The county education service equips secondary schools for robotics lessons and is preparing a four-year supply tender.
We need a robot car chassis on four mecanum wheels, sold as a kit that pupils build. Schools add their own controller, battery and camera.

1. Quantity: 300 kits a year.
2. Price: at most 90 US dollars a kit ex works, with any tooling spread over the four years.
3. It drives forwards, sideways and diagonally and turns on the spot.
4. Payload: 0.5 kg including the battery. All of it may stand on the highest surface.
5. At 6 V and full payload it reaches 0.5 m/s on a hard floor and climbs a 10 % ramp forwards.
6. At least 25 mm is free beneath it, for cable covers.
7. It fits a shelf bay 230 x 230 mm and 210 mm high with the camera raised, and weighs at most 750 g empty.
8. It connects without soldering to the schools' motor driver: four reversing channels, 6 V, 2 A each, with two-pole JST XH sockets of 2.5 mm pitch.
9. It holds the schools' battery case, 77 x 41 x 21 mm, under a 20 mm strap.
10. It takes a Raspberry Pi Camera Module 2: board 25 x 23.9 mm with 2 mm corner radii, holes on 21 x 12.5 mm, ribbon 16 mm wide. When raised, the lens is at least 140 mm above the floor. The aim is set by hand, at least 25 degrees above and below level, and survives a 3 N knock on the camera.
11. Use is indoors. Kits are stored in closed vans at up to 50 °C.
12. Pupils build it with hand tools. A school can change a motor or a wheel without soldering. Spares are tendered separately, so they must be orderable by standard or catalogue description.

## Design

## What the floor asks of each wheel

The car at 0.629 kg plus 0.5 kg weighs 11.1 N. The 10 % ramp takes 1.1 N, and I allow 5 % rolling drag, 0.55 N. With 40 mm wheel radius, each wheel needs 1.65 × 0.04 / 4 = 0.017 N m.

A stock TT gear motor with a 48:1 gearbox stalls at 0.078 N m and runs at 200 rpm unloaded at 6 V. I estimate that it can sustain 0.03 N m. On the ramp it still turns at about 157 rpm, or 0.66 m/s. Stalled, it draws 1.5 A, within the driver's 2 A.

There is no suspension, so an uneven floor can leave the weight on two diagonal wheels, 5.5 N each with the payload central.

## Wheel size, motor direction and who makes the wheels

| Choice | Taken | Rejected, and why |
|---|---|---|
| Wheel diameter | 80 mm: the lowest point is 12.1 mm below the axle, so 27.9 mm is free | 60 mm: 17.9 mm free |
| Motor direction | Toward the middle, wheelbase 124 mm | Outward: wheels that clear each other need about 84 mm wheelbase, and the motor ends then stand 13.5 mm beyond the wheels and take every bump |
| Wheels | Catalogue sets | Own moulds: nine, an estimated 83,000 dollars; over 1,200 kits, 69 dollars of the 90 |
| Frame pieces | Printed | Moulded: eight moulds at only 5,000 dollars each add 33 dollars a kit |
| Frame layout | Deck and two arches | One printed block: both crossbars would span 52 mm over the deck and need support |

Just under the deck, where the 20 mm battery strap passes, the wheelbase leaves 22 mm between front and rear motor end caps. Each kit has two wheels of each hand. Like hands stand on the diagonals, so the top rollers form an X and equal wheel speeds give straight sideways travel.

## The overhung wheel

The wheel's middle is 26.6 mm beyond the point where the motor shaft enters its coupling. The contact point wanders another 12 mm along each slanted roller. At 5.5 N that makes 5.5 × 38.6 = 212 N mm. The slanted rollers also push the wheel sideways, at stall with 0.078 / 0.04 = 2 N at 40 mm radius, which adds 78 N mm. The 5.4 mm shaft with flats 3.7 mm apart has a section modulus of 10.4 mm³, so the stress stays under 30 MPa, which acetal carries at rest. But the turning shaft reverses it each revolution, beside the sharp step of its journal: fatigue is still to be worked out, and may call for a motor with a metal shaft.

A hand pressing with 60 N on the loaded car brings each of the four wheels to 17.8 N and its shaft to about 66 MPa, its yield. If only two diagonal wheels carry, 25 N is enough. This stays open: a stronger shaft means a dearer motor, so the buyer has to say what hand load the car must bear.

## A frame that slides together

The lower deck is a 5 mm plate, 133 mm long, with a walled tray in its middle. At each end an arch closes round it: a cross member below, two leaning legs and a crossbar above. The arch also carries both motors of its axle on 5 mm walls. Four 35 mm brass standoffs lift the top deck to 120 mm.

Full payload in the middle of the top deck gives 4.9 × 118 / 4 = 145 N mm. Through a row of grid holes 24.6 mm of width remains, 3.6 mm thick, which gives 2.7 MPa if solid.

The battery case lies across the tray, between strap slots whose inner edges are 79 mm apart.

## Holding the camera's aim

A detent would fix the aim in steps, so both camera joints hold by friction.

**Lower hinge.** A 3 N knock at the housing's far corner acts 61 mm from the hinge: 183 N mm. Two M3 screws at 80 N each press four faces of 4.1 mm mean friction radius. At a friction coefficient of 0.25 they hold 4 × 80 × 0.25 × 4.1 = 328 N mm.

The outer lugs are printed with the top deck and lie against the bracket's arms. An inner lug printed the same way would have to bend before it gripped. For 0.15 mm at the screw, 6.7 mm above the deck, the plain beam formula gives 3 × 1800 × 0.15 × 4.2 / (2 × 6.7²) = 38 MPa across the layers, enough to split it. The inner lug is therefore a loose cheek that slides along the screw. A spring washer under each screw head gives at least 0.25 mm of travel to take up creep.

**Upper tilt.** The housing turns on two pegs. Printed fits vary too much to set friction, so each peg carries a 4 x 1.5 O-ring, squeezed by a fifth. A 3 N knock at the housing's corner, 22.7 mm from the pegs, asks 68 N mm of the two rings; if they slip, the tilt needs a clamping screw.

## Pieces, materials and what printing asks

PLA begins to soften not far above the 50 °C of the van. PETG holds to about 75 °C, so all printed pieces are PETG.

| Piece | Count | Material | Process and its demand |
|---|---|---|---|
| Lower deck | 1 | PETG | Printed flat, walls up |
| Arch | 2 | PETG | Printed on its end face, layers along the legs |
| Top deck | 1 | PETG | Printed flat, lugs up |
| Hinge cheek | 2 | PETG | Printed on its friction face |
| Camera bracket | 1 | PETG | Printed on its front face; the row of small holes in each arm pointed upward |
| Camera housing, housing back | 1 each | PETG | Printed open side up |
| Pivot peg | 2 | PETG | Printed upright, so that it comes out round |
| Gear motor with leads | 4 | ABS, acetal, steel | Bought |
| Mecanum wheel with coupling | 4 | ABS, rubber-like TPE, PA6, steel, acetal | Bought |
| Standoff M3 x 35 | 4 | Brass | Bought |
| Screws, nuts, spring washers | – | Steel | Bought to standard, the tapping screws by catalogue size |
| O-rings, cable ties | 2, 4 | Nitrile, nylon | Bought |

## Leads without a controller

Each motor comes with a suppression capacitor and 180 mm leads ending in an XH plug. The leads are coiled under the lower deck, and a cable tie keeps any pull off the solder tags. The coil runs through the tie, so the owner cuts the tie, uncoils the leads, ties them again with a new one and brings the plugs up through the deck's 5 mm slots. For a driver on the top deck they go round its edge. No cable of the kit crosses a moving joint.

## Building it and changing a motor

1. Bolt the motors to each arch, then screw on the standoffs through the holes in its cross member. The lower deck covers these holes later.
2. Slide the arches onto the lower deck and bolt them.
3. Tie the leads and fit the top deck and cheeks.
4. Drive the four camera screws into the housing's front half, through the camera if it is at hand. Hold the housing back between the bracket's arms, glue in the pegs with their rings, and close the housing.
5. Clamp the bracket, then push on couplings and wheels and drive the wheel screws.
6. Check on a flat plate that all four wheels touch.

To change a motor, take off its wheel and coupling, undo two screws, cut one tie and pull the plug.

## Against the brief

| Need | Verdict |
|---|---|
| 1 Quantity | Not shown: printing needs no tooling, but machine hours for 3,300 pieces a year are not planned yet |
| 2 Price | Not costed against the 90 dollars, which must be done before release; catalogue wheels and motors and the printed frame serve it |
| 3 Directions | Met by the wheel arrangement; a twisted frame that lifts a wheel spoils sideways travel, and the twist allowed has yet to be calculated |
| 4 Payload | Met at rest: deck 2.7 MPa of about 50, shaft under 30 MPa of 66 with the payload central; off centre, one wheel carries about 1 N more, which adds 4 MPa. Shaft fatigue not shown |
| 5 Speed and ramp | Met by calculation: 0.78 m/s on the flat, 0.66 m/s on the ramp, 0.5 asked; drag and lasting torque to be tested |
| 6 Free height | Met: 27.9 mm against 25, under the lower motor screws |
| 7 Size and mass | Met: 204 x 200 mm in 230 x 230, at most 188 mm high of 210 at any camera setting; 629 g of 750, to be weighed |
| 8 Driver | Met: XH plugs, 1.5 A stalled at 6 V |
| 9 Battery | Met, with 2 mm to spare between the strap slots; the strap is left to the schools, to be confirmed |
| 10 Camera | Seat met. With the bracket raised, the lens is at 156 mm or more over the 25 degrees asked for each way, and the tilt goes beyond them: met. Knock to be tested: the hinge has margin while each screw keeps 45 of its 80 N, the O-ring friction is not proven |
| 11 Heat | PETG has about 25 °C in hand; hinge grip after storage to be tested; below 45 N a screw it needs stiffer springs |
| 12 Tools and spares | Met for tools and exchange, but the two pegs also need glue. Met for spares only once a catalogue is written: bought parts can be ordered by description alone, the printed pieces can't. I therefore release the kit for the tender only together with a catalogue entry for each of the eight printed shapes, with part number, material, drawing and print file, so that any print shop can bid for it; this gives the shapes away to other makers. The eight entries are still to be written. Wheels come in sets of four, so one lost wheel means buying a set |

Three other weak spots remain to be settled. The glued pegs tie the housing back to the bracket for good; screwed pegs would part them. Camera boards with square corners won't pass between the housing screws; screws set wider would admit them. A hand leaning on the car with more than about 60 N can damage the shafts and the top deck, and 25 N the shafts if only two diagonal wheels carry; the buyer's answer on hand load decides what to strengthen.

design.py (build123d, millimetres) builds the pieces and their assembly, and ends with product, the parts list, where each made piece names the folder of its shop programs. Its other words: bodies: what moves as one, the first standing still; joins: how the copies of a body hold; joints: a tree, each at 0 in the pose drawn; stops: copies that meet at the end of a range; couples: gears, screws, belts and cables; rolls: how it runs on the floor; cables: drawn only; order: each copy with the way it comes from, and how far; show: about six seconds of the product at work; along: threaded on before the wire is fixed; carries: the load of its use; yearly: how many are made in a year; spec: the ratings, loads, sizes and flows of such a product; drives: what moves each axis; tools: tool points with their payload. Part 1 of 2:

FILE: design.py
"""Mecanum wheel robot car chassis: a printed frame, four TT gear motors, four 80 mm mecanum wheels and a hand-set camera mount."""
from functools import cache
from math import acos, atan2, cos, degrees, radians, sin, sqrt, tan

from build123d import *


# Layout; the camera end is the front, +x
WHEEL_R, WHEELBASE, TRACK = 40, 124, 164
FRAME_L = 133
M3_CLEAR, LEAD_IN = 3.4, 0.4
TAP_D, TAP_PILOT, TAP_CLEAR, TIP_ROOM = 2.2, 1.75, 2.5, 0.5  # tapping screws for plastics

# Lower deck
DECK_Z, DECK_T, DECK_PLAY = 52, 5, 0.3
SIDE_L, SIDE_Y, SIDE_H, SIDE_T, SIDE_BEND = 53, 61, 22.4, 3, 5
SIDE_SLOT_W, SIDE_SLOT_H, SIDE_SLOT_PITCH = 3.8, 9.8, 13
DECK_BOLT_Y = 10.3
DECK_SLOT_W, DECK_SLOT_L, DECK_SLOT_X, DECK_SLOT_PITCH = 5, 33, 35, 11
NUT_ROOM = (9, 14, 1.6)  # under the deck, for each upper motor nut and its spanner
WING_SLOT_L, WING_SLOT_Y = 22, 42  # for the 20 mm strap of the owner's battery, which passes between the front and rear motors

# Arch; heights from the lower deck's underside
ARCH_W, ARCH_T = 15, 5
ARCH_X = (FRAME_L - ARCH_W) / 2
MOUNT_Y, MOUNT_L, MOUNT_H = 36, 31, 23.2
EAR_R = 3.4  # keeps a wall round the lower motor screw
FOOT_Y, LEG_LEAN, LEG_FILLET = 53, 36, 3
BAR_TOP, KNEE = 29.5, 28
POST_Y, POST_T, POST_TOP = 29.5, 3.6, 44.5
RIB_W, RIB_FOOT, RIB_H, RIB_NOSE = 6.4, 10.4, 2.4, 7
BAR_RIB_L, BAR_RIB_H = 33, 0.8
ACCESS_D = 7  # lets a driver reach the screw under each standoff

# Standoffs and top deck
STANDOFF_L, STANDOFF_AF, STANDOFF_Y, STANDOFF_THREAD = 35, 4.7, 20.5, 8
TOP_Z = DECK_Z + BAR_TOP + STANDOFF_L
TOP_W, TOP_T, TOP_FRONT_R, TOP_REAR_R = 59.6, 3.6, 3, 1
GRID_HOLE, GRID_PITCH, GRID_COUNT, GRID_X = 7, 10.3, (9, 5), -7.5
CSK_D, CSK_RIM, CSK_L, CSK_PROUD = 5.5, 0.4, 10, 0.7  # ISO 7046 M3
HINGE_X, HINGE_H, HINGE_WELL_D = 48.5, 10.3, 6.4
LUG_W, LUG_TOP, LUG_R, LUG_FOOT, HINGE_SEAT_Y = 12.6, 16.8, 3.5, 1.5, 26.6
CHEEK_T, CHEEK_TOE = 4.2, 0.8
TENON_W, TENON_PLAY, CHEEK_FLOAT = 8, 0.2, 0.4  # each cheek is keyed into the deck, and slides only along its screw
NUT_AF, NUT_PLAY, NUT_SINK = 5.5, 0.2, 1.2  # pocket for an ISO 4032 M3 nut
SPRING_D, SPRING_BORE, SPRING_T = 6, 3.2, 0.4  # DIN 137 A3 under each hinge screw's head, screwed flat from 0.65 or more

# Camera bracket; sizes from its hinge
ARM_Y, ARM_T, ARM_W, ARM_BEND = 18.8, 4.2, 11.6, 8
ARM_REACH, ARM_PITCH, ARM_HOLE, DROP_ANGLE = 21.4, 12.6, 3.6, 35
PIVOT = (8, 3 * ARM_PITCH)
FRONT_BAR_Z, FRONT_BAR_H, FRONT_BAR_T = 12.2, 7.6, 3.6
LOW_BAR_X, LOW_BAR_L, LOW_BAR_T = 13.5, 8, 2.4
BRACKET_LEAN, HOUSING_TILT = 6.5, 19
BRACKET_RANGE = (-7.3, 89.4)

# Camera housing; sizes from its pivot
CAM_W, CAM_H, CAM_HALF, CAM_BACK, CAM_WALL, CAM_R = 37, 36, 9.7, -5.5, 2, 1.5
CAM_SCREW_PITCH, CAM_SCREW_L, CAM_WELL_D, CAM_WELL_DEPTH = (26, 25), 16, 5.6, 2
CAM_FRONT = CAM_BACK + 2 * CAM_HALF
FRONT_BOSS_R, BACK_BOSS_R = 2.4, 4
LENS_W, LENS_H, LENS_Z = 6, 14.5, -4
CAM_HOLES = [(7.5, -0.5, 4), (13.5, -0.5, 3), (6, -8, 2.6)]  # across, height, diameter
VENT_W, VENT_H, VENT_PITCH = 2, 11, 8.6
AERIAL_D, AERIAL_X, SEAM = 5.5, 8.6, 0.3
TONGUE_T, TONGUE_H, TONGUE_PLAY = 1.8, 1.4, 0.2
PEG_D, PEG_SHANK_D, PEG_SHANK_L, PEG_PLAY = 6.2, 5, 4, 0.3
RING_BORE, RING_CORD, RING_SEAT_D, RING_Z = 4, 1.5, 4.1, 2.7  # an O-ring on each peg, squeezed by a fifth in the arm's eye, keeps the tilt

# Seat for the owner's Raspberry Pi Camera Module 2: board 25 x 23.9 with corners of R2, holes 21 x 12.5, lens between the lower two
BOARD_PITCH, BOARD_LENS_Z = (21, 12.5), -2.6
BOARD_HOLES = [(side * BOARD_PITCH[0] / 2, BOARD_LENS_Z + row * BOARD_PITCH[1]) for side in (1, -1) for row in (0, 1)]
BOARD_POST_D, BOARD_POST_H, BOARD_ROOM = 4, 5.4, 4.4  # the lens stands 5.2 before the board; board and ribbon socket take 3.8
BOARD_X = CAM_FRONT - CAM_WALL - BOARD_POST_H
BOARD_SCREW_D, BOARD_SCREW_L, BOARD_PILOT = 2, 5, 1.6  # the four screws come driven into their posts
RIBBON_W, RIBBON_T = 17, 0.8  # slit under the housing for the camera's 16 mm ribbon

# Rollers; lengths from the roller's middle
ROLLERS, ROLLER_ANGLE, ROLLER_CIRCLE = 9, 45, 33
TREAD_END, TREAD_END_R, TREAD_SEAM = 16.8, 5, 0.05
CORE_D, CORE_BORE, FLANGE_D, FLANGE_END, NOSE_D, NOSE_END = 7, 2.2, 9, 18.3, 4.6, 18.8
FLANGE_TAPER, TREAD_PLAY = 0.3, 0.7  # the taper keeps the hard flange off the floor
PIN_D, PIN_L = 2, 44  # each end stands 2.8 deep in a blind bore of its lobe
ROLLER_PLANE = Plane((ROLLER_CIRCLE, 0, 0), x_dir=(1, 0, 0), z_dir=(0, -sin(radians(ROLLER_ANGLE)), cos(radians(ROLLER_ANGLE))))

# Wheel plates; heights from the wheel's middle plane
FACE_Z, FACE_R, RIM_R, RIM_T, RIM_EDGE = 18, 24.5, 34.5, 2.2, 0.6
LOBE_FRONT, LOBE_BACK, LOBE_R, LOBE_SINK, LOBE_EDGE = 19.2, 23, 3.9, 0.8, 1.9
LOBE_ARC, LOBE_FLANK = (-78, 44), 6.8
NOTCH_START, NOTCH_END, NOTCH_DEPTH, NOTCH_SLOPE = 19.8, 28.2, 5.3, 28
WALL, DRUM_R, DRAFT, PIN_DRAFT = 1.4, 21.8, 1, 0.6
FUNNEL_Z, DISH_Z, DISH_R = 15.6, 13, 23.4
SCREWS, SCREW_CIRCLE, WELL_D, WELL_Z, WELL_BOSS = 5, 19, 4.7, 7.5, 7
HUB_D, HUB_PILOT, HUB_SEAT, KEY_W, KEY_R, FIT = 10.4, 2.5, -0.8, 1.6, 7.5, 0.15

# Centre insert
CAP_D, CAP_TOP, CAP_RING_T, CAP_RING_R, CAP_T = 43.2, 17, 1.6, 18.3, 1.2
CAP_DISH = ((3.7, 13.8), (17.4, 15.8))  # radius and height of the spokes' inner and outer ends
CAP_HUB_D, CAP_HOLE, CAP_HUB_TOP, CAP_BOSS = 7.2, 4.8, 14.6, 4.7
WINDOW = ((4.6, -14), 16.4, (13, 55), 1)  # tip, outer radius, its span, corner radius
FLUTE = ((4, 13), 16.4, (60.5, 79.5), 0.6)  # the shallow pocket that parts each spoke in two
WINDOW_FLOOR, FLUTE_FLOOR = 9, 12.6
DIMPLES, DIMPLE_D = 15, 1.1

SLEEVE_D, SOCKET_L, SPIGOT_AF, SPIGOT_L = 9, 8.2, 6.7, 10
GRIP, SHAFT_PLAY = 0.04, 0.05  # flats and hexagon are push fits, so that no reversal turns the wheel under its screw

# TT gear motor; x from its output shaft toward the nose, z from its mounting face
BOX_H, BOX_W, BOX_NOSE, BOX_TAIL, BOX_R, BOX_WALL, BOX_SPLIT = 22.4, 18.6, 12, -25.5, 5, 1.2, 8
NECK_END, NECK_W = -37, 17.2
TAB_W, TAB_T, TAB_HOLE = 5.2, 2.5, 2.6
BOLT_X, BOLT_PITCH, BOLT_HOLE = -20.3, 17.5, 3.2
CASE_SCREW, PIP_X = (7.4, 7.8), -11
HOOK_X, HOOK_L, HOOK_W, STRAP_W, STRAP_T = -32, 2.6, 5, 10.6, 0.8
SHAFT_D, SHAFT_AF, SHAFT_END, JOURNAL_D, SPINDLE_D = 5.4, 3.7, 27.6, 6.6, 3
CAN_D, CAN_AF, CAN_FRONT, CAN_L, CAN_WALL, END_CAP_L, END_BOSS_L = 20, 15, -26, 20, 0.5, 5, 2
ROTOR_D, ROTOR_SHAFT, COMMUTATOR_D, TAG_Y, TAG_OUT = 12.6, 2, 4, 6.2, 2.5
MOTOR_PLANE = Plane((CAN_FRONT, 0, NECK_W / 2), x_dir=(0, 1, 0), z_dir=(1, 0, 0))
BRUSH_Z = -CAN_L - END_CAP_L / 2

# Gear train, 3 x 2 x 3 x 8/3 = 48
MODULE, SHIFT, BACKLASH, GEAR_PIN_D, GEAR_HUB_D = 0.5, 0.35, 0.08, 1.5, 2.8
PINION_TEETH, CROWN_TEETH, SECOND_TEETH, THIRD_TEETH, OUTPUT_TEETH = 8, (24, 10), (20, 8), (24, 9), 24
THIRD_WAY, SECOND_WAY = 203.5, 108.5  # direction of each pin from the one before

# Each motor's leads, stowed in a flat coil under the lower deck and tied to the web between two of its slots
LEAD_D, COIL_X, COIL_Y, COIL_TURNS = 1.3, (27, 43), 10.5, 2
TIE_X, TIE_Y, TIE_W, TIE_T, TIE_HEAD = 28.5, 1.5 * DECK_SLOT_PITCH, 2.5, 1, (4.5, 4, 3.5)
PLUG_SIZE, PLUG_FLANGE, PLUG_KEY, POLE_PITCH, PLUG_AT = (7.75, 4.1, 5.7), 7.3, 0.7, 2.5, (39, 12)  # JST XHP-2; it passes through the deck's slots

CORNERS = {"front right": (1, -1), "front left": (1, 1), "rear right": (-1, -1), "rear left": (-1, 1)}
WHEEL_PHASE = {"front right": 14, "front left": 135.5, "rear right": 10, "rear left": 30}
SIDES = (1, -1)
UP = (Align.CENTER, Align.CENTER, Align.MIN)
DOWN = (Align.CENTER, Align.CENTER, Align.MAX)


def polar(r, angle):
    return Vector(r * cos(radians(angle)), r * sin(radians(angle)))


def turned(points):
    """A solid of revolution about z, from (radius, height) points."""
    with BuildPart() as part:
        with BuildSketch(Plane.XZ) as profile:
            Polygon(*points, align=None)
        revolve(profile.sketch, Axis.Z)
    return part.part


def flatted(d, across):
    """A circle with two flats."""
    with BuildSketch() as outline:
        Circle(d / 2)
        Rectangle(d + 1, across, mode=Mode.INTERSECT)
    return outline.sketch


# ---------------------------------------------------------------- frame

def make_lower_deck():
    half = MOUNT_Y - ARCH_T - DECK_PLAY
    with BuildPart() as deck:
        with BuildSketch(Plane.YZ) as tray:
            Rectangle(2 * SIDE_Y, SIDE_H, align=(Align.CENTER, Align.MIN))
            fillet(tray.vertices().group_by(Axis.Y)[0], SIDE_BEND)
            with Locations((0, DECK_T + SIDE_H)):
                RectangleRounded(2 * (SIDE_Y - SIDE_T), 2 * SIDE_H, SIDE_BEND, mode=Mode.SUBTRACT)
        extrude(amount=SIDE_L / 2, both=True)
        with BuildSketch() as spine:
            Rectangle(FRAME_L, 2 * half)
            chamfer(spine.vertices(), LEAD_IN)
        extrude(amount=DECK_T)
        with GridLocations(SIDE_SLOT_PITCH, 2 * SIDE_Y, 4, 2):
            Box(SIDE_SLOT_W, 2 * (SIDE_BEND + SIDE_T + 0.5), SIDE_SLOT_H, align=UP, mode=Mode.SUBTRACT)
        with BuildSketch():
            with GridLocations(2 * DECK_SLOT_X, DECK_SLOT_PITCH, 2, 5):
                SlotOverall(DECK_SLOT_L, DECK_SLOT_W)
            with GridLocations(0, 2 * WING_SLOT_Y, 1, 2):
                SlotOverall(WING_SLOT_L, DECK_SLOT_W)
            with GridLocations(2 * ARCH_X, 2 * DECK_BOLT_Y, 2, 2):
                Circle(M3_CLEAR / 2)
        extrude(amount=DECK_T, mode=Mode.SUBTRACT)
        with Locations((0, 0, DECK_T)), GridLocations(2 * TIE_X, 2 * TIE_Y, 2, 2):  # the cable ties lie flush with the battery's floor
            Box(TIE_W + 2 * DECK_PLAY, DECK_SLOT_PITCH, TIE_T, align=DOWN, mode=Mode.SUBTRACT)
        with GridLocations(WHEELBASE + 2 * BOLT_X, 2 * half, 2, 2):
            Box(*NUT_ROOM, align=UP, mode=Mode.SUBTRACT)
    return deck.part


def leg_outline(rise):
    """One leg and its post; rise lifts both faces of the leg and the post's outer face into a rib."""
    lean, under = tan(radians(LEG_LEAN)), BAR_TOP - ARCH_T
    inner, spread = POST_Y - POST_T, rise / cos(radians(LEG_LEAN))
    knee = KNEE + rise * tan(radians(LEG_LEAN / 2))
    return [(inner + 1, POST_TOP), (POST_Y - 0.3, POST_TOP), (POST_Y + rise, POST_TOP - RIB_NOSE * (rise + 0.3) / (RIB_H + 0.3) - 0.01), (POST_Y + rise, knee),
            (POST_Y + spread + (KNEE - DECK_T) * lean, DECK_T), (inner - spread + (under - DECK_T) * lean, DECK_T),
            (inner - spread, under), (inner + 1, BAR_TOP)]


def make_arch():
    wall_in, inner, under = MOUNT_Y - ARCH_T, POST_Y - POST_T, BAR_TOP - ARCH_T
    toe, heel = leg_outline(0)[4:6]
    bolt_x, bolt_z = WHEELBASE / 2 + BOLT_X - ARCH_X, WHEEL_R - DECK_Z
    with BuildPart() as arch:
        with BuildSketch(Plane.YZ) as frame:
            Polygon((0, under), (inner, under), heel, (wall_in, DECK_T), (wall_in, 0), (0, 0), (0, -ARCH_T), (MOUNT_Y, -ARCH_T), (MOUNT_Y, 0),
                    (FOOT_Y, 0), (FOOT_Y, DECK_T), toe, (POST_Y, KNEE), (POST_Y, POST_TOP), (inner, POST_TOP), (inner, BAR_TOP), (0, BAR_TOP), align=None)
            fillet(frame.vertices().sort_by_distance((*toe, 0))[0], LEG_FILLET)
            fillet(frame.vertices().sort_by_distance((*heel, 0))[0], LEG_FILLET / 2)
        extrude(amount=ARCH_W / 2, both=True)
        sections = []
        for x, rise in ((-RIB_FOOT / 2, -0.2), (-RIB_W / 2, RIB_H), (RIB_W / 2, RIB_H), (RIB_FOOT / 2, -0.2)):
            with BuildSketch(Plane.YZ.offset(x), mode=Mode.PRIVATE) as rib:
                Polygon(*leg_outline(rise), align=None)
            sections.append(rib.sketch)
        loft(sections, ruled=True)
        rib_heel = leg_outline(RIB_H)[5]
        with BuildSketch(Plane.YZ) as blend:  # between the inner rib and the foot
            Polygon((wall_in, 0), (heel[0], 0), heel, (inner, under), leg_outline(RIB_H)[6], rib_heel, (wall_in, DECK_T), align=None)
            fillet(blend.vertices().sort_by_distance((*rib_heel, 0))[0], LEG_FILLET * 2 / 3)
        extrude(amount=RIB_W / 2, both=True)
        with BuildSketch(Plane.YZ.offset(ARCH_W / 2)):  # foot over the gearbox, and the motor wall
            Polygon((wall_in, -MOUNT_H), (MOUNT_Y, -MOUNT_H), (MOUNT_Y, 0), (FOOT_Y, 0), (FOOT_Y, DECK_T), (wall_in, DECK_T), align=None)
        extrude(amount=-MOUNT_L)
        with BuildSketch(Plane.XZ.offset(-wall_in)):
            with Locations((bolt_x, bolt_z - BOLT_PITCH / 2)):
                Circle(EAR_R)
        extrude(amount=-ARCH_T)
        with BuildSketch(Plane.XZ):  # TT gear motor holes, 17.5 apart
            with Locations((bolt_x, bolt_z)), GridLocations(0, BOLT_PITCH, 1, 2):
                Circle(M3_CLEAR / 2)
        extrude(amount=-MOUNT_Y, mode=Mode.SUBTRACT)
        with Locations((0, STANDOFF_Y, BAR_TOP), (0, DECK_BOLT_Y, 0)):
            Cylinder(M3_CLEAR / 2, ARCH_T, align=DOWN, mode=Mode.SUBTRACT)
        with Locations((0, STANDOFF_Y, 0)):
            Cylinder(ACCESS_D / 2, ARCH_T, align=DOWN, mode=Mode.SUBTRACT)
        with Locations((0, STANDOFF_Y, under)):
            Cylinder(ACCESS_D / 2 - 0.3, ARCH_T, align=DOWN, mode=Mode.SUBTRACT)
        mirror(about=Plane.XZ)
        with BuildSketch(Plane.XY.offset(BAR_TOP)):
            Rectangle(RIB_W + 2 * BAR_RIB_H, BAR_RIB_L)
        extrude(amount=BAR_RIB_H, taper=45)
    return arch.part


def lug_outline():
    """A hinge lug on a strip of the deck; heights from the deck's underside."""
    with BuildSketch() as lug:
        Rectangle(LUG_W, LUG_TOP, align=(Align.CENTER, Align.MIN))
        Rectangle(LUG_W + 4, TOP_T, align=(Align.CENTER, Align.MIN))
        fillet(lug.vertices().group_by(Axis.Y)[-1], LUG_R)
        fillet(lug.vertices().group_by(Axis.Y)[1].sort_by(Axis.X)[1:3], LUG_FOOT)
        with Locations((0, HINGE_H)):
            Circle(M3_CLEAR / 2, mode=Mode.SUBTRACT)
    return lug.sketch


def make_top_deck():
    fork = ARM_Y + ARM_T  # the lugs lie against the arms, so that the hinge screws don't spread the bracket
    with BuildPart() as deck:
        with BuildSketch() as plan:
            Rectangle(FRAME_L, TOP_W)
            fillet(plan.vertices().group_by(Axis.X)[-1], TOP_FRONT_R)
            fillet(plan.vertices().group_by(Axis.X)[0], TOP_REAR_R)
        extrude(amount=TOP_T)
        with Locations((0, 0, TOP_T)), GridLocations(2 * ARCH_X, 2 * STANDOFF_Y, 2, 2):
            CounterSinkHole(M3_CLEAR / 2, CSK_D / 2 + CSK_RIM - CSK_PROUD, counter_sink_angle=90)
        for side in SIDES:
            extrude(Pos(HINGE_X, side * fork, 0) * (Plane.XZ * lug_outline()), TOP_W / 2 - fork, dir=(0, side, 0))
        with Locations(*[Plane((HINGE_X, side * HINGE_SEAT_Y, HINGE_H), z_dir=(0, side, 0)) for side in SIDES]):
            Cylinder(HINGE_WELL_D / 2, TOP_W / 2, align=UP, mode=Mode.SUBTRACT)
        with Locations((HINGE_X, 0)), GridLocations(0, 2 * ARM_Y - CHEEK_T, 1, 2):  # slots for the cheeks' tenons
            Box(TENON_W + TENON_PLAY, CHEEK_T + 2 * CHEEK_FLOAT, TOP_T, align=UP, mode=Mode.SUBTRACT)
        with Locations((GRID_X, 0)), GridLocations(GRID_PITCH, GRID_PITCH, *GRID_COUNT):
            Box(GRID_HOLE, GRID_HOLE, TOP_T, align=UP, mode=Mode.SUBTRACT)
    return deck.part


def make_hinge_cheek():
    """The inner lug of a fork. It stands on the deck with its tenon in a slot, holds the nut, and is drawn onto the arm by the hinge screw."""
    # Printed as part of the deck, it would split between its layers before it gripped
    with BuildPart() as cheek:
        with BuildSketch():
            add(lug_outline())
            with Locations((0, TOP_T)):
                Rectangle(LUG_W + 2 * CHEEK_TOE, LUG_TOP, align=(Align.CENTER, Align.MIN), mode=Mode.INTERSECT)
                Rectangle(TENON_W, 2 * (TOP_T - TENON_PLAY))
        extrude(amount=CHEEK_T)
        chamfer(cheek.edges().filter_by(Axis.Z).group_by(Axis.Y)[0], LEAD_IN)
        with BuildSketch(Plane.XY.offset(CHEEK_T)), Locations((0, HINGE_H)):
            RegularPolygon((NUT_AF + NUT_PLAY) / 2, 6, major_radius=False)
        extrude(amount=-NUT_SINK, mode=Mode.SUBTRACT)
    return cheek.part


# ---------------------------------------------------------------- camera mount

def teardrop(d):
    """A hole whose point toward -x lets it print lying."""
    with BuildSketch() as hole:
        Circle(d / 2)
        Polygon((0, 0), polar(d / 2, 180 - DROP_ANGLE), (-d / 2 / cos(radians(DROP_ANGLE)), 0), polar(d / 2, 180 + DROP_ANGLE), align=None)
    return hole.sketch


def make_camera_bracket():
    half, top = ARM_W / 2, PIVOT[1]
    front, corner = ARM_REACH + half, ARM_BEND * (2 - sqrt(2))
    with BuildPart() as bracket:
        with BuildSketch(Plane.XZ.offset(ARM_Y)) as arm:
            Polygon((0, -half), (front, -half), (front, top + half), (PIVOT[0], top + half), (PIVOT[0], top - half),
                    (ARM_REACH - half, top - half), (ARM_REACH - half, half), (0, half), align=None)
            chamfer(arm.vertices().group_by(Axis.X)[-1], corner)  # the bends leave the front face at 45 degrees
            fillet(arm.vertices().group_by(Axis.X)[-2], ARM_BEND)
            with Locations((0, 0), PIVOT):
                Circle(half)
            with Locations((ARM_REACH / 2, 0), *[(ARM_REACH, k * ARM_PITCH) for k in range(4)]):
                add(teardrop(ARM_HOLE), mode=Mode.SUBTRACT)
            Circle(M3_CLEAR / 2, mode=Mode.SUBTRACT)
            with Locations(PIVOT):
                Circle((PEG_D + PEG_PLAY) / 2, mode=Mode.SUBTRACT)
        extrude(amount=ARM_T)
        chamfer(bracket.faces().sort_by(Axis.Y)[0].edges(), 0.4)
        mirror(about=Plane.XZ)
        with Locations((front - FRONT_BAR_T / 2, 0, FRONT_BAR_Z)):
            Box(FRONT_BAR_T, 2 * ARM_Y, FRONT_BAR_H)
        with Locations((LOW_BAR_X, 0, -half)):
            Box(LOW_BAR_L, 2 * ARM_Y, LOW_BAR_T, align=UP)
    return bracket.part


def housing_half(floor, way, side_wall, boss_r, boss_top):
    """An open box along x, its floor's outside at floor. The screw boss in each corner ends at boss_top, short of the camera's board."""
    plane = Plane((floor, 0, 0), x_dir=(0, way, 0), z_dir=(way, 0, 0))
    with BuildPart() as box:
        with BuildSketch(plane):
            RectangleRounded(CAM_W, CAM_H, CAM_R)
        extrude(amount=CAM_HALF)
        along = Axis(plane.origin, plane.z_dir)
        chamfer(box.faces().sort_by(along)[0].edges(), 0.5)
        chamfer(box.faces().sort_by(along)[-1].edges(), SEAM)
        with BuildSketch(plane.offset(CAM_WALL)):
            Rectangle(CAM_W - 2 * side_wall, CAM_H - 2 * CAM_WALL)
        extrude(amount=CAM_HALF, mode=Mode.SUBTRACT)
        with BuildSketch(plane.offset(CAM_WALL)):
            with GridLocations(CAM_W, CAM_H, 2, 2):
                RectangleRounded(CAM_W - CAM_SCREW_PITCH[0] + 2 * boss_r, CAM_H - CAM_SCREW_PITCH[1] + 2 * boss_r, boss_r)
            Rectangle(CAM_W - CAM_WALL, CAM_H - CAM_WALL, mode=Mode.INTERSECT)
        extrude(amount=abs(boss_top - floor) - CAM_WALL)
    return box.part


def make_camera_housing():
    with BuildPart() as housing:
        add(housing_half(CAM_FRONT, -1, CAM_WALL, FRONT_BOSS_R, BOARD_X))
        with BuildSketch(Plane.YZ.offset(CAM_FRONT)):
            with Locations((0, LENS_Z)):
                SlotOverall(LENS_H, LENS_W, rotation=90)
            for y, z, d in CAM_HOLES:
                with Locations((y, z), (-y, z)):
                    Circle(d / 2)
        extrude(amount=-CAM_WALL, mode=Mode.SUBTRACT)
        with BuildSketch(Plane.YZ.offset(BOARD_X)), Locations(*BOARD_HOLES):  # posts for the Raspberry Pi camera
            Circle(BOARD_POST_D / 2)
        extrude(amount=BOARD_POST_H)
        with BuildSketch(Plane.YZ.offset(BOARD_X)), Locations(*BOARD_HOLES):
            Circle(BOARD_PILOT / 2)
        extrude(amount=BOARD_SCREW_L + TIP_ROOM, mode=Mode.SUBTRACT)
        with BuildSketch(Plane.YZ.offset(CAM_BACK + CAM_WELL_DEPTH)), GridLocations(*CAM_SCREW_PITCH, 2, 2):
            Circle(TAP_PILOT / 2)
        extrude(amount=CAM_SCREW_L + TIP_ROOM, mode=Mode.SUBTRACT)
        with Locations((AERIAL_X, 0, CAM_H / 2)):  # for the camera's aerial or lead
            Hole(AERIAL_D / 2, CAM_WALL)
    return housing.part


def make_housing_back():
    seam = CAM_BACK + CAM_HALF
    with BuildPart() as back:
        add(housing_half(CAM_BACK, 1, PEG_SHANK_L, BACK_BOSS_R, BOARD_X - BOARD_ROOM))
        with Locations(Plane.XZ):
            Cylinder((PEG_SHANK_D + PEG_PLAY) / 2, CAM_W, mode=Mode.SUBTRACT)
        with BuildSketch(Plane.YZ.offset(CAM_BACK)):
            with GridLocations(VENT_PITCH, 0, 4, 1):
                SlotOverall(VENT_H, VENT_W, rotation=90)
        extrude(amount=CAM_WALL, mode=Mode.SUBTRACT)
        with Locations(Plane((CAM_BACK, 0, 0), x_dir=(0, 1, 0), z_dir=(-1, 0, 0))), GridLocations(*CAM_SCREW_PITCH, 2, 2):
            CounterBoreHole(TAP_CLEAR / 2, CAM_WELL_D / 2, CAM_WELL_DEPTH)
        with Locations((seam, 0, -CAM_H / 2)):
            Box(2 * RIBBON_T, RIBBON_W, 2 * CAM_WALL, mode=Mode.SUBTRACT)
        with BuildSketch(Plane.YZ.offset(seam)):  # two tongues locate the housing
            with GridLocations(CAM_W - 2 * (CAM_WALL + TONGUE_PLAY) - TONGUE_T, 0, 2, 1):
                Rectangle(TONGUE_T, CAM_H - 2 * (CAM_WALL + TONGUE_PLAY))
        extrude(amount=TONGUE_H, taper=8)
    return back.part


def make_pivot_peg():
    # The pegs are pieces of their own, since the bracket would crack if it were spread over them
    length = ARM_Y + ARM_T - CAM_W / 2 + 0.3
    low, high = (RING_Z + side * (RING_CORD + 0.1) / 2 for side in (-1, 1))
    with BuildPart() as peg:
        Cylinder(PEG_D / 2, length, align=UP)
        Cylinder(PEG_SHANK_D / 2, PEG_SHANK_L, align=DOWN)
        rims = peg.edges().filter_by(GeomType.CIRCLE).sort_by(Axis.Z)
        chamfer([rims[0], rims[-1]], LEAD_IN)
        add(turned([(RING_SEAT_D / 2, low), (PEG_D / 2, low - 0.9), (PEG_D / 2, high), (RING_SEAT_D / 2, high)]), mode=Mode.SUBTRACT)  # ring groove
    return peg.part


# ---------------------------------------------------------------- mecanum wheels and their couplings, bought as units

def make_roller_core():
    with BuildPart() as core:
        add(turned([(CORE_BORE / 2, 0), (CORE_D / 2, 0), (CORE_D / 2, TREAD_END), (FLANGE_D / 2, TREAD_END), (FLANGE_D / 2 - FLANGE_TAPER, FLANGE_END - 0.3),
                    (FLANGE_D / 2 - FLANGE_TAPER - 0.3, FLANGE_END), (NOSE_D / 2, FLANGE_END), (NOSE_D / 2 - 0.3, NOSE_END), (CORE_BORE / 2 + 0.3, NOSE_END),
                    (CORE_BORE / 2, NOSE_END - 0.3)]))
        mirror(about=Plane.XY)
    return core.part


def make_roller_tread():
    """The barrel whose outline keeps the wheel round, with the slight step of the mould's seam round its middle."""
    crown = WHEEL_R - ROLLER_CIRCLE
    with BuildPart() as tread:
        with BuildSketch(Plane.XZ):
            with BuildLine():
                ThreePointArc((TREAD_END_R, -TREAD_END), (crown, 0), (TREAD_END_R, TREAD_END))
                Polyline((TREAD_END_R, TREAD_END), (CORE_D / 2, TREAD_END), (CORE_D / 2, -TREAD_END), (TREAD_END_R, -TREAD_END))
            make_face()
            with Locations((crown - TREAD_SEAM, 0)):
                Rectangle(1, TREAD_END, align=Align.MIN, mode=Mode.SUBTRACT)
        revolve(axis=Axis.Z)
    return tread.part


def make_roller_pin():
    with BuildPart() as pin:
        Cylinder(PIN_D / 2, PIN_L)
        chamfer(pin.edges().filter_by(GeomType.CIRCLE), 0.2)
    return pin.part


@cache
def notch():
    """The V between two lobes. One flank is the back of a lobe, the other falls along the next roller."""
    ridge = FACE_Z - LOBE_BACK * sqrt(2)
    start, end = Vector(NOTCH_START, ridge, FACE_Z), Vector(NOTCH_END, ridge - NOTCH_DEPTH, FACE_Z - NOTCH_DEPTH)
    way = end - start
    with BuildPart() as wedge:
        with BuildSketch(Plane(start - way * 0.4, x_dir=(0, 1, 0), z_dir=(1, 0, 0))):
            Polygon((0, 0), (14, 14), (-14 / tan(radians(NOTCH_SLOPE)), 14), align=None)
        extrude(amount=2.4 * way.length, dir=way)
    return wedge.part


def faceted(radius, drop=0):
    """All that lies under the plate's faceted face, lowered by drop."""
    with BuildPart() as disc:
        Cylinder(radius, FACE_Z - drop, align=UP)
        with Locations((0, 0, -drop)), PolarLocations(0, ROLLERS):
            add(notch(), mode=Mode.SUBTRACT)
    return disc.part


@cache
def lobe():
    """The ear that carries one end of a roller pin, square to the roller."""
    with BuildPart() as ear:
        with BuildSketch(ROLLER_PLANE.offset(LOBE_FRONT)):
            with BuildLine():
                tip = CenterArc((-LOBE_SINK, 0), LOBE_R, LOBE_ARC[0], LOBE_ARC[1] - LOBE_ARC[0])
                low, high = tip @ 0 - tip % 0 * LOBE_FLANK, tip @ 1 + tip % 1 * LOBE_FLANK
                Polyline(tip @ 1, high, (low.X, high.Y), low, tip @ 0)
            make_face()
        extrude(amount=LOBE_BACK - LOBE_FRONT)
        back = ear.faces().sort_by(Axis(ROLLER_PLANE.origin, ROLLER_PLANE.z_dir))[-1]
        fillet(back.edges().sort_by(Axis.X)[2:], LOBE_EDGE)
    return ear.part


@cache
def roller_room():
    """Clearance round a roller's end, and the bore for its pin"""
    return ROLLER_PLANE * turned([(0, 10), (WHEEL_R - ROLLER_CIRCLE + 0.1, 10), (TREAD_END_R + TREAD_PLAY, TREAD_END), (FLANGE_D / 2 + 0.2, FLANGE_END + 0.4),
                                  (FLANGE_D / 2 - 0.5, LOBE_FRONT), (PIN_D / 2 + 0.3, LOBE_FRONT), (PIN_D / 2, LOBE_FRONT + 0.3), (PIN_D / 2, PIN_L / 2), (0, PIN_L / 2)])


@cache
def plate_rim():
    """The faceted ring with its nine lobes, alike on the outer and the inner plate of a wheel."""
    with BuildPart() as rim:
        add(turned([(DRUM_R + WALL / 2, 0), (RIM_R, 0), (RIM_R, FACE_Z - RIM_EDGE), (RIM_R - 2 * RIM_EDGE, FACE_Z + 0.4), (DRUM_R + WALL / 2, FACE_Z + 0.4)]))
        add(faceted(RIM_R + 1, drop=RIM_T), mode=Mode.SUBTRACT)
        with PolarLocations(0, ROLLERS):
            add(notch(), mode=Mode.SUBTRACT)
            add(lobe())
        with Locations((0, 0, FACE_Z)):
            Cylinder(WHEEL_R + 5, 10, align=UP, mode=Mode.SUBTRACT)
        with PolarLocations(0, ROLLERS):
            add(roller_room(), mode=Mode.SUBTRACT)
    return rim.part


def lean(height):
    return height * tan(radians(DRAFT))


def tapered_pin(d, start, end):
    """A moulded boss or hole along z, d across at start and drafted toward end."""
    return turned([(0, start), (d / 2, start), (d / 2 - abs(end - start) * tan(radians(PIN_DRAFT)), end), (0, end)])


@cache
def make_right_outer_plate():
    foot = DRUM_R - lean(FUNNEL_Z)
    with BuildPart() as plate:
        add(plate_rim())
        add(turned([(0, 0), (foot + WALL, 0), (DRUM_R + WALL, FUNNEL_Z - 1), (FACE_R + 0.6, FACE_Z - RIM_T + 0.4), (0, FACE_Z - RIM_T + 0.4)]))
        add(turned([(0, WALL), (foot, WALL), (DRUM_R, FUNNEL_Z), (FACE_R, FACE_Z), (FACE_R, FACE_Z + 1), (0, FACE_Z + 1)]), mode=Mode.SUBTRACT)
        with BuildSketch():  # pilot hole with its keyway, and the screw holes
            Circle((HUB_D + FIT) / 2)
            Rectangle(KEY_R + FIT, KEY_W + FIT, align=(Align.MAX, Align.CENTER))
            with PolarLocations(SCREW_CIRCLE, SCREWS):
                Circle(TAP_CLEAR / 2)
        extrude(amount=WALL, mode=Mode.SUBTRACT)
    return plate.part


@cache
def make_right_inner_plate():
    web = DISH_Z - WALL
    with BuildPart() as plate:
        add(plate_rim())
        add(turned([(0, web), (DRUM_R - lean(web), web), (DRUM_R, 0), (DRUM_R + WALL - 0.2, 0), (DRUM_R + WALL, web - 1),
                    (DISH_R + WALL, web + 1), (DISH_R + WALL + 0.3, FACE_Z - 1), (0, FACE_Z - 1)]))
        add(turned([(0, DISH_Z), (DISH_R - 0.6, DISH_Z), (DISH_R, DISH_Z + 0.6), (DISH_R + 0.4, FACE_Z - 0.6), (FACE_R, FACE_Z), (FACE_R, FACE_Z + 1),
                    (0, FACE_Z + 1)]), mode=Mode.SUBTRACT)
        with BuildSketch(Plane.XY.offset(web)):  # screw bosses, hub and key
            with PolarLocations(SCREW_CIRCLE + 0.3, SCREWS):
                RectangleRounded(WELL_BOSS + 0.6, WELL_BOSS, 2.4)
        extrude(amount=-web, taper=PIN_DRAFT)
        with BuildSketch(Plane.XY.offset(web)):
            Circle(HUB_D / 2 + lean(web) * PIN_DRAFT)
            Rectangle(KEY_R + lean(web) * PIN_DRAFT, KEY_W + 2 * lean(web) * PIN_DRAFT, align=(Align.MAX, Align.CENTER))
        extrude(amount=-web - HUB_PILOT, taper=PIN_DRAFT)
        chamfer(plate.edges().group_by(Axis.Z)[0], LEAD_IN)
        with BuildSketch(Plane.XY.offset(DISH_Z)):  # socket for the coupling's 6.7 hexagon
            RegularPolygon((SPIGOT_AF - GRIP) / 2, 6, major_radius=False)
        extrude(amount=-SPIGOT_L - 0.3, taper=PIN_DRAFT, mode=Mode.SUBTRACT)
        with BuildSketch(Plane.XY.offset(DISH_Z)):
            RegularPolygon((SPIGOT_AF - GRIP) / 2 + LEAD_IN, 6, major_radius=False)
        extrude(amount=-LEAD_IN - 0.1, taper=45, mode=Mode.SUBTRACT)
        add(tapered_pin(CAP_HOLE, -HUB_PILOT, -HUB_SEAT), mode=Mode.SUBTRACT)
        add(tapered_pin(TAP_CLEAR, DISH_Z - SPIGOT_L, -HUB_SEAT), mode=Mode.SUBTRACT)
        with PolarLocations(SCREW_CIRCLE, SCREWS):
            add(tapered_pin(WELL_D, DISH_Z + 1, WELL_Z), mode=Mode.SUBTRACT)
            add(tapered_pin(TAP_CLEAR + 0.15, WELL_Z, 0), mode=Mode.SUBTRACT)
    return plate.part


def pocket(sizes, start, end):
    """A swept triangular pocket of the insert, drafted from its mouth at start to its floor at end."""
    tip, radius, span, corner = sizes
    with BuildPart() as room:
        with BuildSketch(Plane.XY.offset(start)) as outline:
            with BuildLine():
                rim = CenterArc((0, 0), radius, span[0], span[1] - span[0])
                Polyline(rim @ 1, polar(*tip), rim @ 0)
            make_face()
            fillet(outline.vertices(), corner)
        extrude(amount=end - start, taper=2 * DRAFT)
    return room.part


@cache
def make_right_insert():
    (r0, z0), (r1, z1) = CAP_DISH
    under, bottom, foot = CAP_TOP - CAP_RING_T, WINDOW_FLOOR - CAP_T, HUB_PILOT + 0.3
    with BuildPart() as insert:
        add(turned([(0, bottom), (WINDOW[1] + CAP_T - 0.2, bottom), (WINDOW[1] + CAP_T, under - 1), (CAP_RING_R + 1, under),
                    (CAP_D / 2, under), (CAP_D / 2, CAP_TOP - 0.3), (CAP_D / 2 - 0.3, CAP_TOP), (CAP_RING_R + 0.3, CAP_TOP), (CAP_RING_R, CAP_TOP - 0.7),
                    (r1, z1), (r0, z0), (CAP_HUB_D / 2, CAP_HUB_TOP), (0, CAP_HUB_TOP)]))
        with PolarLocations(0, SCREWS):
            add(pocket(FLUTE, bottom, FLUTE_FLOOR - CAP_T), mode=Mode.SUBTRACT)
        add(tapered_pin(CAP_HUB_D, WINDOW_FLOOR, foot))
        with PolarLocations(SCREW_CIRCLE, SCREWS):  # bosses for the plate screws
            add(tapered_pin(CAP_BOSS, under + 0.1, WALL))
            Cylinder(TAP_D / 2, WINDOW_FLOOR, align=UP, mode=Mode.SUBTRACT)
        with PolarLocations(0, SCREWS):
            add(pocket(WINDOW, CAP_TOP, WINDOW_FLOOR), mode=Mode.SUBTRACT)
            add(pocket(FLUTE, CAP_TOP, FLUTE_FLOOR), mode=Mode.SUBTRACT)
        with Locations((0, 0, CAP_TOP)), PolarLocations(CAP_D / 2 - 1.5, DIMPLES, 180 / DIMPLES):
            Cone(DIMPLE_D / 2 - 0.15, DIMPLE_D / 2, 0.3, align=DOWN, mode=Mode.SUBTRACT)
        add(tapered_pin(CAP_HOLE + 0.2, CAP_HUB_TOP, foot), mode=Mode.SUBTRACT)
    return insert.part


def make_left_outer_plate():
    return mirror(make_right_outer_plate(), about=Plane.XZ)


def make_left_inner_plate():
    return mirror(make_right_inner_plate(), about=Plane.XZ)


def make_left_insert():
    return mirror(make_right_insert(), about=Plane.XZ)


SLEEVE_Z = SHAFT_END - SOCKET_L
SLEEVE_L = TRACK / 2 - DISH_Z - MOUNT_Y - SLEEVE_Z


def make_coupling():
    with BuildPart() as coupling:
        add(tapered_pin(SLEEVE_D, SLEEVE_L, 0))
        with BuildSketch(Plane.XY.offset(SLEEVE_L)):
            RegularPolygon(SPIGOT_AF / 2, 6, major_radius=False)
        extrude(amount=SPIGOT_L, taper=PIN_DRAFT)
        chamfer(coupling.edges().group_by(Axis.Z)[-1], 0.5)
        extrude(flatted(SHAFT_D + SHAFT_PLAY, SHAFT_AF - GRIP), SOCKET_L, mode=Mode.SUBTRACT)  # TT shaft, 5.4 by 3.7
        chamfer(coupling.faces().sort_by(Axis.Z)[0].inner_wires()[0].edges(), 0.3)
        add(tapered_pin(TAP_CLEAR + 0.3, SLEEVE_L + SPIGOT_L, SOCKET_L), mode=Mode.SUBTRACT)
    return coupling.part


# ---------------------------------------------------------------- TT gear motor, bought as a unit

THIRD_AT = polar(MODULE * (OUTPUT_TEETH + THIRD_TEETH[1]) / 2, THIRD_WAY)
SECOND_AT = THIRD_AT + polar(MODULE * (THIRD_TEETH[0] + SECOND_TEETH[1]) / 2, SECOND_WAY)
CROWN_AT = Vector(SECOND_AT.X - sqrt((MODULE * (SECOND_TEETH[0] + CROWN_TEETH[1]) / 2) ** 2 - SECOND_AT.Y ** 2), 0)
CROWN_PITCH_Z = NECK_W / 2 - MODULE * PINION_TEETH / 2
GEAR_PIN_Z = 0.4


def spur(teeth, shift):
    """Involute teeth of 20 degrees, one of them on +x."""
    pitch = MODULE * teeth / 2
    base, root, tip = pitch * cos(radians(20)), pitch + MODULE * (shift - 1.25), pitch + MODULE * (shift + 0.9)

    def involute(r):
        a = acos(min(base / r, 1))
        return degrees(tan(a) - a)

    def flank(r, side, middle):
        half = 90 / teeth + degrees((MODULE * shift * tan(radians(20)) - BACKLASH / 4) / pitch) + involute(pitch) - involute(r)
        return polar(r, middle + side * half)

    radii = (root, (max(root, base) + tip) / 2, tip)
    with BuildSketch() as outline:
        with BuildLine():
            for k in range(teeth):
                middle, after = k * 360 / teeth, (k + 1) * 360 / teeth
                ThreePointArc(*[flank(r, -1, middle) for r in radii])
                Line(flank(tip, -1, middle), flank(tip, 1, middle))
                ThreePointArc(*[flank(r, 1, middle) for r in radii[::-1]])
                Line(flank(root, 1, middle), flank(root, -1, after))
        make_face()
    return outline.sketch


def compound_gear(teeth, wheel_z, pinion_z, top, hub_z):
    with BuildPart() as gear:
        extrude(Plane.XY.offset(wheel_z) * spur(teeth[0], -SHIFT), pinion_z - wheel_z)
        extrude(Plane.XY.offset(pinion_z) * spur(teeth[1], SHIFT), top - pinion_z)
        with Locations((0, 0, hub_z)):
            Cylinder(GEAR_HUB_D / 2, BOX_W - BOX_WALL - 0.1 - hub_z, align=UP)
        Hole(GEAR_PIN_D / 2 + 0.03)
    return gear.part


def make_pinion():
    mesh = CROWN_AT.X - MODULE * CROWN_TEETH[0] / 2 - CAN_FRONT
    with BuildPart() as pinion:
        extrude(Plane.XY.offset(mesh) * spur(PINION_TEETH, 0.1), 1.8, both=True)
        Hole(ROTOR_SHAFT / 2)
    return pinion.part


def make_crown_gear():
    pitch, root = MODULE * CROWN_TEETH[0] / 2, CROWN_PITCH_Z - 1.4 * MODULE
    with BuildPart() as gear:
        with Locations((0, 0, root)):
            Cylinder(pitch + 0.55, 1, align=DOWN)
        with BuildSketch(Plane((pitch - 0.4, 0, root), x_dir=(0, 1, 0), z_dir=(1, 0, 0)), mode=Mode.PRIVATE) as section:
            Polygon((-0.45, 0), (0.45, 0), (0.1, 2.1 * MODULE), (-0.1, 2.1 * MODULE), align=None)
        tooth = extrude(section.sketch, 0.9, mode=Mode.PRIVATE)
        with PolarLocations(0, CROWN_TEETH[0]):
            add(tooth)
        extrude(Plane.XY.offset(root) * spur(CROWN_TEETH[1], SHIFT), 3.7)
        with Locations((0, 0, BOX_WALL + 0.1)):
            Cylinder(GEAR_HUB_D / 2, BOX_W - 2 * BOX_WALL - 0.2, align=UP)
        Hole(GEAR_PIN_D / 2 + 0.03)
    return gear.part


def make_second_gear():
    return compound_gear(SECOND_TEETH, 7.3, 9.4, 12.6, 7.3)


def make_third_gear():
    return compound_gear(THIRD_TEETH, 10, 12.6, 17, BOX_WALL + 0.1)


def make_output_shaft():
    with BuildPart() as shaft:
        add(turned([(0, GEAR_PIN_Z + 0.1), (SPINDLE_D / 2, GEAR_PIN_Z + 0.1), (SPINDLE_D / 2, 14), (JOURNAL_D / 2, 14), (JOURNAL_D / 2, BOX_W + 0.5), (0, BOX_W + 0.5)]))
        extrude(Plane.XY.offset(BOX_W - BOX_WALL - 0.1) * spur(OUTPUT_TEETH, -SHIFT), -4.2)
        extrude(Plane.XY.offset(BOX_W) * flatted(SHAFT_D, SHAFT_AF), SHAFT_END - BOX_W)
        chamfer(shaft.edges().group_by(Axis.Z)[-1], 0.3)
        with Locations((0, 0, SHAFT_END)):
            Hole(TAP_PILOT / 2, 8)
    return shaft.part


def make_gear_pin():
    with BuildPart() as pin:
        Cylinder(GEAR_PIN_D / 2, BOX_W - 2 * GEAR_PIN_Z, align=UP)
    return pin.part


@cache
def gearbox():
    """Both halves of the case as one."""
    bolts = [(BOLT_X, side * BOLT_PITCH / 2) for side in SIDES]
    screws = [(CASE_SCREW[0], side * CASE_SCREW[1]) for side in SIDES]
    with BuildPart() as case:
        with BuildSketch() as plan:
            with Locations((BOX_NOSE, 0)):
                Rectangle(BOX_NOSE - BOX_TAIL, BOX_H, align=(Align.MAX, Align.CENTER))
            fillet(plan.vertices().group_by(Axis.X)[-1], BOX_R)
        extrude(amount=BOX_W)
        fillet(case.edges().filter_by_position(Axis.X, BOX_TAIL + 1, BOX_NOSE + 1).filter_by(Plane.XY), 0.6)
        extrude(MOTOR_PLANE.offset(BOX_TAIL - CAN_FRONT) * flatted(BOX_H - 0.1, NECK_W), NECK_END - BOX_TAIL)
        with BuildSketch(Plane.XY.offset(BOX_SPLIT)):
            with Locations((BOX_NOSE + TAB_W / 2, 0)):
                Rectangle(TAB_W, TAB_W)
                Circle(TAB_HOLE / 2, mode=Mode.SUBTRACT)
        extrude(amount=TAB_T / 2, both=True)
        with Locations((PIP_X, 0, BOX_W)):
            Cylinder(2, 1.6, align=UP)
        with Locations((HOOK_X, 0, NECK_W / 2)):
            Box(HOOK_L, HOOK_W, NECK_W + 3.6)
        with BuildSketch(Plane.XY.offset(BOX_WALL)):
            offset(plan.sketch_local, -BOX_WALL)
            with Locations(*bolts, *screws):
                Circle(2.5, mode=Mode.SUBTRACT)
        extrude(amount=BOX_W - 2 * BOX_WALL, mode=Mode.SUBTRACT)
        extrude(MOTOR_PLANE * flatted(CAN_D, CAN_AF), NECK_END - CAN_FRONT, mode=Mode.SUBTRACT)
        with Locations(MOTOR_PLANE):
            Cylinder(3.1, 2, align=UP, mode=Mode.SUBTRACT)
        with Locations(*bolts):
            Hole(BOLT_HOLE / 2)
        with Locations((0, 0, BOX_W)), Locations(*screws):
            CounterBoreHole(0.8, 1.9, 2)
        with Locations((0, 0, GEAR_PIN_Z)):
            Cylinder(SPINDLE_D / 2 + 0.05, 2, align=UP, mode=Mode.SUBTRACT)
            with Locations(CROWN_AT, SECOND_AT, THIRD_AT):
                Cylinder(GEAR_PIN_D / 2, BOX_W - 2 * GEAR_PIN_Z, align=UP, mode=Mode.SUBTRACT)
        with Locations((0, 0, BOX_W)):
            Hole(JOURNAL_D / 2 + 0.05, 2)
    return case.part


def make_gearbox_base():
    with BuildPart() as half:
        add(gearbox())
        split(bisect_by=Plane.XY.offset(BOX_SPLIT), keep=Keep.BOTTOM)
    return half.part


def make_gearbox_cover():
    with BuildPart() as half:
        add(gearbox())
        split(bisect_by=Plane.XY.offset(BOX_SPLIT), keep=Keep.TOP)
    return half.part


def make_motor_can():
    with BuildPart() as can:
        extrude(flatted(CAN_D, CAN_AF), -CAN_L)
        extrude(Plane.XY.offset(-CAN_WALL) * flatted(CAN_D - 2 * CAN_WALL, CAN_AF - 2 * CAN_WALL), -CAN_L, mode=Mode.SUBTRACT)
        Cylinder(3.05, 1.6, align=UP)
        Hole(ROTOR_SHAFT / 2 + 0.02)
    return can.part


def make_motor_magnet():
    with BuildPart() as magnet:
        with BuildSketch(Plane.XY.offset(-3)):
            Circle(CAN_D / 2 - CAN_WALL)
            Circle(ROTOR_D / 2 + 0.4, mode=Mode.SUBTRACT)
            Rectangle(CAN_D, ROTOR_D - 1, align=(Align.MIN, Align.CENTER), mode=Mode.INTERSECT)
        extrude(amount=-12)
    return magnet.part


def make_motor_rotor():
    with BuildPart() as rotor:
        with BuildSketch(Plane.XY.offset(-9)):  # three-pole armature
            Circle(ROTOR_D / 2)
            with PolarLocations(ROTOR_D / 2, 3, 60):
                Rectangle(7, 1.4, mode=Mode.SUBTRACT)
        extrude(amount=4.5, both=True)
        with Locations((0, 0, -9)), PolarLocations(3.3, 3):  # windings
            Box(3, 5, 13)
        with Locations((0, 0, BRUSH_Z + 1.5)):
            Cylinder(COMMUTATOR_D / 2, 5.4)
        with Locations((0, 0, 6)):
            Cylinder(ROTOR_SHAFT / 2, CAN_L + END_CAP_L + END_BOSS_L + 6.5, align=DOWN)
    return rotor.part


def make_motor_brush():
    """A leaf from the solder tag to the commutator."""
    out = -CAN_AF / 2 - TAG_OUT
    with BuildPart() as brush:
        with BuildSketch(Plane.XY.offset(BRUSH_Z)):
            Polygon((TAG_Y - 0.15, out), (TAG_Y + 0.15, out), (TAG_Y + 0.15, -4), (COMMUTATOR_D / 2 + 0.3, -1.2), (COMMUTATOR_D / 2 + 0.3, 1.5),
                    (COMMUTATOR_D / 2, 1.5), (COMMUTATOR_D / 2, -1.4), (TAG_Y - 0.15, -4.2), align=None)
        extrude(amount=1, both=True)
    return brush.part

BRUSH_PLACES = [Location(), Pos(0, 0, 2 * BRUSH_Z) * Rot(0, 180, 0)]


def make_motor_end_cap():
    with BuildPart() as cap:
        extrude(Plane.XY.offset(-CAN_L) * flatted(CAN_D, CAN_AF), -END_CAP_L)
        fillet(cap.edges().group_by(Axis.Z)[0], 0.8)
        with Locations((0, 0, -CAN_L - END_CAP_L)):
            Cylinder(4.9, END_BOSS_L, align=DOWN)
        fillet(cap.edges().group_by(Axis.Z)[0], 0.6)
        extrude(Plane.XY.offset(-CAN_L) * flatted(CAN_D - 2.4, CAN_AF - 2.4), 1.2 - END_CAP_L, mode=Mode.SUBTRACT)
        with Locations((0, 0, -CAN_L)), GridLocations(CAN_D, 0, 2, 1):  # notches for the can's tabs
            Box(1.4, 3, END_CAP_L - 1.5, align=DOWN, mode=Mode.SUBTRACT)
        Hole(ROTOR_SHAFT / 2 + 0.02, CAN_L + END_CAP_L + END_BOSS_L)  # the rotor's rear bearing, right through the boss
        with Locations(*BRUSH_PLACES):
            add(make_motor_brush(), mode=Mode.SUBTRACT)
    return cap.part


def make_motor_strap():
    end, reach = CAN_FRONT - CAN_L - END_CAP_L, HOOK_X + HOOK_L / 2 + 2
    with BuildPart() as strap:
        with BuildSketch(Plane((0, 0, NECK_W / 2), x_dir=(1, 0, 0), z_dir=(0, -1, 0))):
            with Locations((end - STRAP_T, 0)):
                RectangleRounded(40, NECK_W + 2 * STRAP_T, 2 + STRAP_T, align=(Align.MIN, Align.CENTER))
            with Locations((end, 0)):
                RectangleRounded(40, NECK_W, 2, align=(Align.MIN, Align.CENTER), mode=Mode.SUBTRACT)
            with Locations((reach, 0)):
                Rectangle(40, 40, align=(Align.MIN, Align.CENTER), mode=Mode.SUBTRACT)
        extrude(amount=STRAP_W / 2, both=True)
        with Locations(MOTOR_PLANE.offset(end - CAN_FRONT)):
            Cylinder(CAN_AF / 2 - 0.5, STRAP_T, align=DOWN)
            Cylinder(5, STRAP_T, align=DOWN, mode=Mode.SUBTRACT)
        with Locations((HOOK_X, 0, NECK_W / 2)):
            Box(HOOK_L, HOOK_W, 2 * NECK_W, mode=Mode.SUBTRACT)
    return strap.part


def make_capacitor():
    """A ceramic disc whose legs reach both solder tags"""
    with BuildPart() as capacitor:
        with Locations((0, 0, BRUSH_Z)), Locations(Plane.XZ.offset(CAN_AF / 2 + TAG_OUT + 0.3)):
            with Locations((0, 2, 0.4)):
                Cylinder(2.5, 1.8)
            Box(2 * TAG_Y + 1, 0.6, 0.6)
    return capacitor.part


def make_motor_plug():
    """The leads enter at x = 0"""
    length, width, height = PLUG_SIZE
    with BuildPart() as plug:
        with BuildSketch(Plane.YZ):
            Rectangle(width, height)
            with Locations((-width / 2, 0)), GridLocations(0, POLE_PITCH + 1, 1, 2):  # polarising ribs
                Rectangle(2 * PLUG_KEY, 0.8)
        extrude(amount=length)
        with BuildSketch(Plane.YZ):
            Rectangle(width, PLUG_FLANGE)
        extrude(amount=0.8)
        with BuildSketch(Plane.YZ.offset(length)), GridLocations(0, POLE_PITCH, 1, 2):
            Rectangle(1, 1)
        extrude(amount=-length / 2, mode=Mode.SUBTRACT)
    return plug.part


# ---------------------------------------------------------------- other bought parts

def make_cable_tie():
    """Round a web of the lower deck and the leads under it; heights from the deck's underside"""
    web, low, high = DECK_SLOT_PITCH - DECK_SLOT_W, -2 * LEAD_D, DECK_T - TIE_T
    with BuildPart() as tie:
        with Locations((0, web / 2, low - TIE_T)):
            Box(*TIE_HEAD, align=(Align.CENTER, Align.MIN, Align.MIN))
        with BuildSketch(Plane.YZ), Locations((0, (low + high) / 2)):
            RectangleRounded(web + 2 * TIE_T, high - low + 2 * TIE_T, TIE_T)
            Rectangle(web, high - low, mode=Mode.SUBTRACT)
        extrude(amount=TIE_W / 2, both=True)
    return tie.part


def make_spring_washer():
    with BuildPart() as washer:
        Cylinder(SPRING_D / 2, SPRING_T, align=UP)
        Hole(SPRING_BORE / 2)
    return washer.part


def cross_recess(d):
    with BuildPart() as recess:
        with BuildSketch(Plane.XZ):
            Polygon((-0.55 * d, 0), (-0.15 * d, -0.5 * d), (0.15 * d, -0.5 * d), (0.55 * d, 0), align=None)
        blade = extrude(amount=0.12 * d, both=True)
        add(blade, rotation=(0, 0, 90))
    return recess.part


def pan_screw(d, length, head, height, point, tip):
    with BuildPart() as screw:
        with BuildSketch(Plane.XZ):
            with BuildLine():
                Polyline((0.29 * head, height), (0, height), (0, -length), (tip / 2, -length), (d / 2, point - length), (d / 2, 0), (head / 2, 0), (head / 2, 0.45 * height))
                SagittaArc((0.29 * head, height), (head / 2, 0.45 * height), 0.08 * height)
            make_face()
        revolve(axis=Axis.Z)
        add(Pos(0, 0, height) * cross_recess(d), mode=Mode.SUBTRACT)
    return screw.part


def make_m3_screw(length):
    return pan_screw(3, length, 5.6, 2.4, 0.36, 2.3)


def make_tapping_screw(length):
    return pan_screw(TAP_D, length, 4.2, 1.83, 1.76, 0.4)


def make_board_screw():
    return pan_screw(BOARD_SCREW_D, BOARD_SCREW_L, 3.8, 1.66, 1.6, 0.4)


def make_gearbox_screw():
    return pan_screw(1.6, 14, 3.4, 1.4, 1, 0.4)


def make_countersunk_screw():
    with BuildPart() as screw:
        add(turned([(0, -CSK_L), (1.15, -CSK_L), (1.5, 0.36 - CSK_L), (1.5, 1.5 - CSK_D / 2 - CSK_RIM), (CSK_D / 2, -CSK_RIM), (CSK_D / 2, 0), (0, 0)]))
        add(cross_recess(3), mode=Mode.SUBTRACT)
    return screw.part


def make_nut():
    with BuildPart() as nut:
        with BuildSketch():
            RegularPolygon(NUT_AF / 2, 6, major_radius=False)
        extrude(amount=2.4)
        add(turned([(1.5, 0), (2.7, 0), (3.3, 0.4), (3.3, 2), (2.7, 2.4), (1.5, 2.4)]), mode=Mode.INTERSECT)
    return nut.part


def make_friction_ring():
    with BuildPart() as ring:
        Torus((RING_BORE + RING_CORD) / 2, RING_CORD / 2)
    return ring.part


def make_lock_nut():
    with BuildPart() as nut:
        add(make_nut())
        add(turned([(1.5, 2.4), (2.6, 2.4), (2.6, 3.6), (2.2, 4), (1.5, 4)]))
    return nut.part


def make_standoff():
    with BuildPart() as standoff:
        with BuildSketch():
            RegularPolygon(STANDOFF_AF / 2, 6, major_radius=False)
        extrude(amount=STANDOFF_L)
        with Locations((0, 0, 0), (0, 0, STANDOFF_L)):
            Cylinder(1.5, 2 * STANDOFF_THREAD, mode=Mode.SUBTRACT)
    return standoff.part


# ---------------------------------------------------------------- places

def meshed(angle, teeth, mate_teeth, way):
    """The angle of a gear that lies toward way from one that stands at angle."""
    return way + 180 + 180 / mate_teeth - (angle - way) * teeth / mate_teeth


def gear_angles(output):
    third = meshed(output, OUTPUT_TEETH, THIRD_TEETH[1], THIRD_WAY)
    second = meshed(third, THIRD_TEETH[0], SECOND_TEETH[1], SECOND_WAY)
    crown = meshed(second, SECOND_TEETH[0], CROWN_TEETH[1], degrees(atan2(-SECOND_AT.Y, CROWN_AT.X - SECOND_AT.X)))
    return {"third": third, "second": second, "crown": crown, "rotor": 270 + 180 / PINION_TEETH - (crown - 180) * CROWN_TEETH[0] / PINION_TEETH}


def facing(at, way):
    return Plane(at, z_dir=way).location


# A hand is named after the side on which it stands at the front. Like hands stand on the diagonals, so that the top rollers form an X
HAND = {corner: "right" if end != side else "left" for corner, (end, side) in CORNERS.items()}
UNIT = {corner: Plane((end * WHEELBASE / 2, side * MOUNT_Y, WHEEL_R), x_dir=(end, 0, 0), z_dir=(0, side, 0)).location for corner, (end, side) in CORNERS.items()}
MOTOR = {corner: UNIT[corner] * MOTOR_PLANE.location for corner in CORNERS}
SHAFT = {corner: UNIT[corner] * Rot(0, 0, WHEEL_PHASE[corner]) for corner in CORNERS}
WHEEL = {corner: SHAFT[corner] * Pos(0, 0, TRACK / 2 - MOUNT_Y) for corner in CORNERS}
ROLLER = {corner: [WHEEL[corner] * Rot(0, 0, k * 360 / ROLLERS) * Pos(ROLLER_CIRCLE, 0, 0) * Rot(ROLLER_ANGLE if HAND[corner] == "right" else -ROLLER_ANGLE, 0, 0)
                   for k in range(ROLLERS)] for corner in CORNERS}
GEAR = {name: {corner: UNIT[corner] * Pos(at) * Rot(0, 0, gear_angles(WHEEL_PHASE[corner])[name]) for corner in CORNERS}
        for name, at in (("crown", CROWN_AT), ("second", SECOND_AT), ("third", THIRD_AT))}
ROTOR = {corner: MOTOR[corner] * Rot(0, 0, gear_angles(WHEEL_PHASE[corner])["rotor"]) for corner in CORNERS}
PLUG_Z = DECK_Z - PLUG_FLANGE / 2 - 0.2
PLUG = {corner: Plane((end * PLUG_AT[0], side * PLUG_AT[1], PLUG_Z), x_dir=(end, 0, 0), z_dir=(0, 0, end * side)).location for corner, (end, side) in CORNERS.items()}
BRACKET = Pos(HINGE_X, 0, TOP_Z + HINGE_H) * Rot(0, -BRACKET_LEAN, 0)
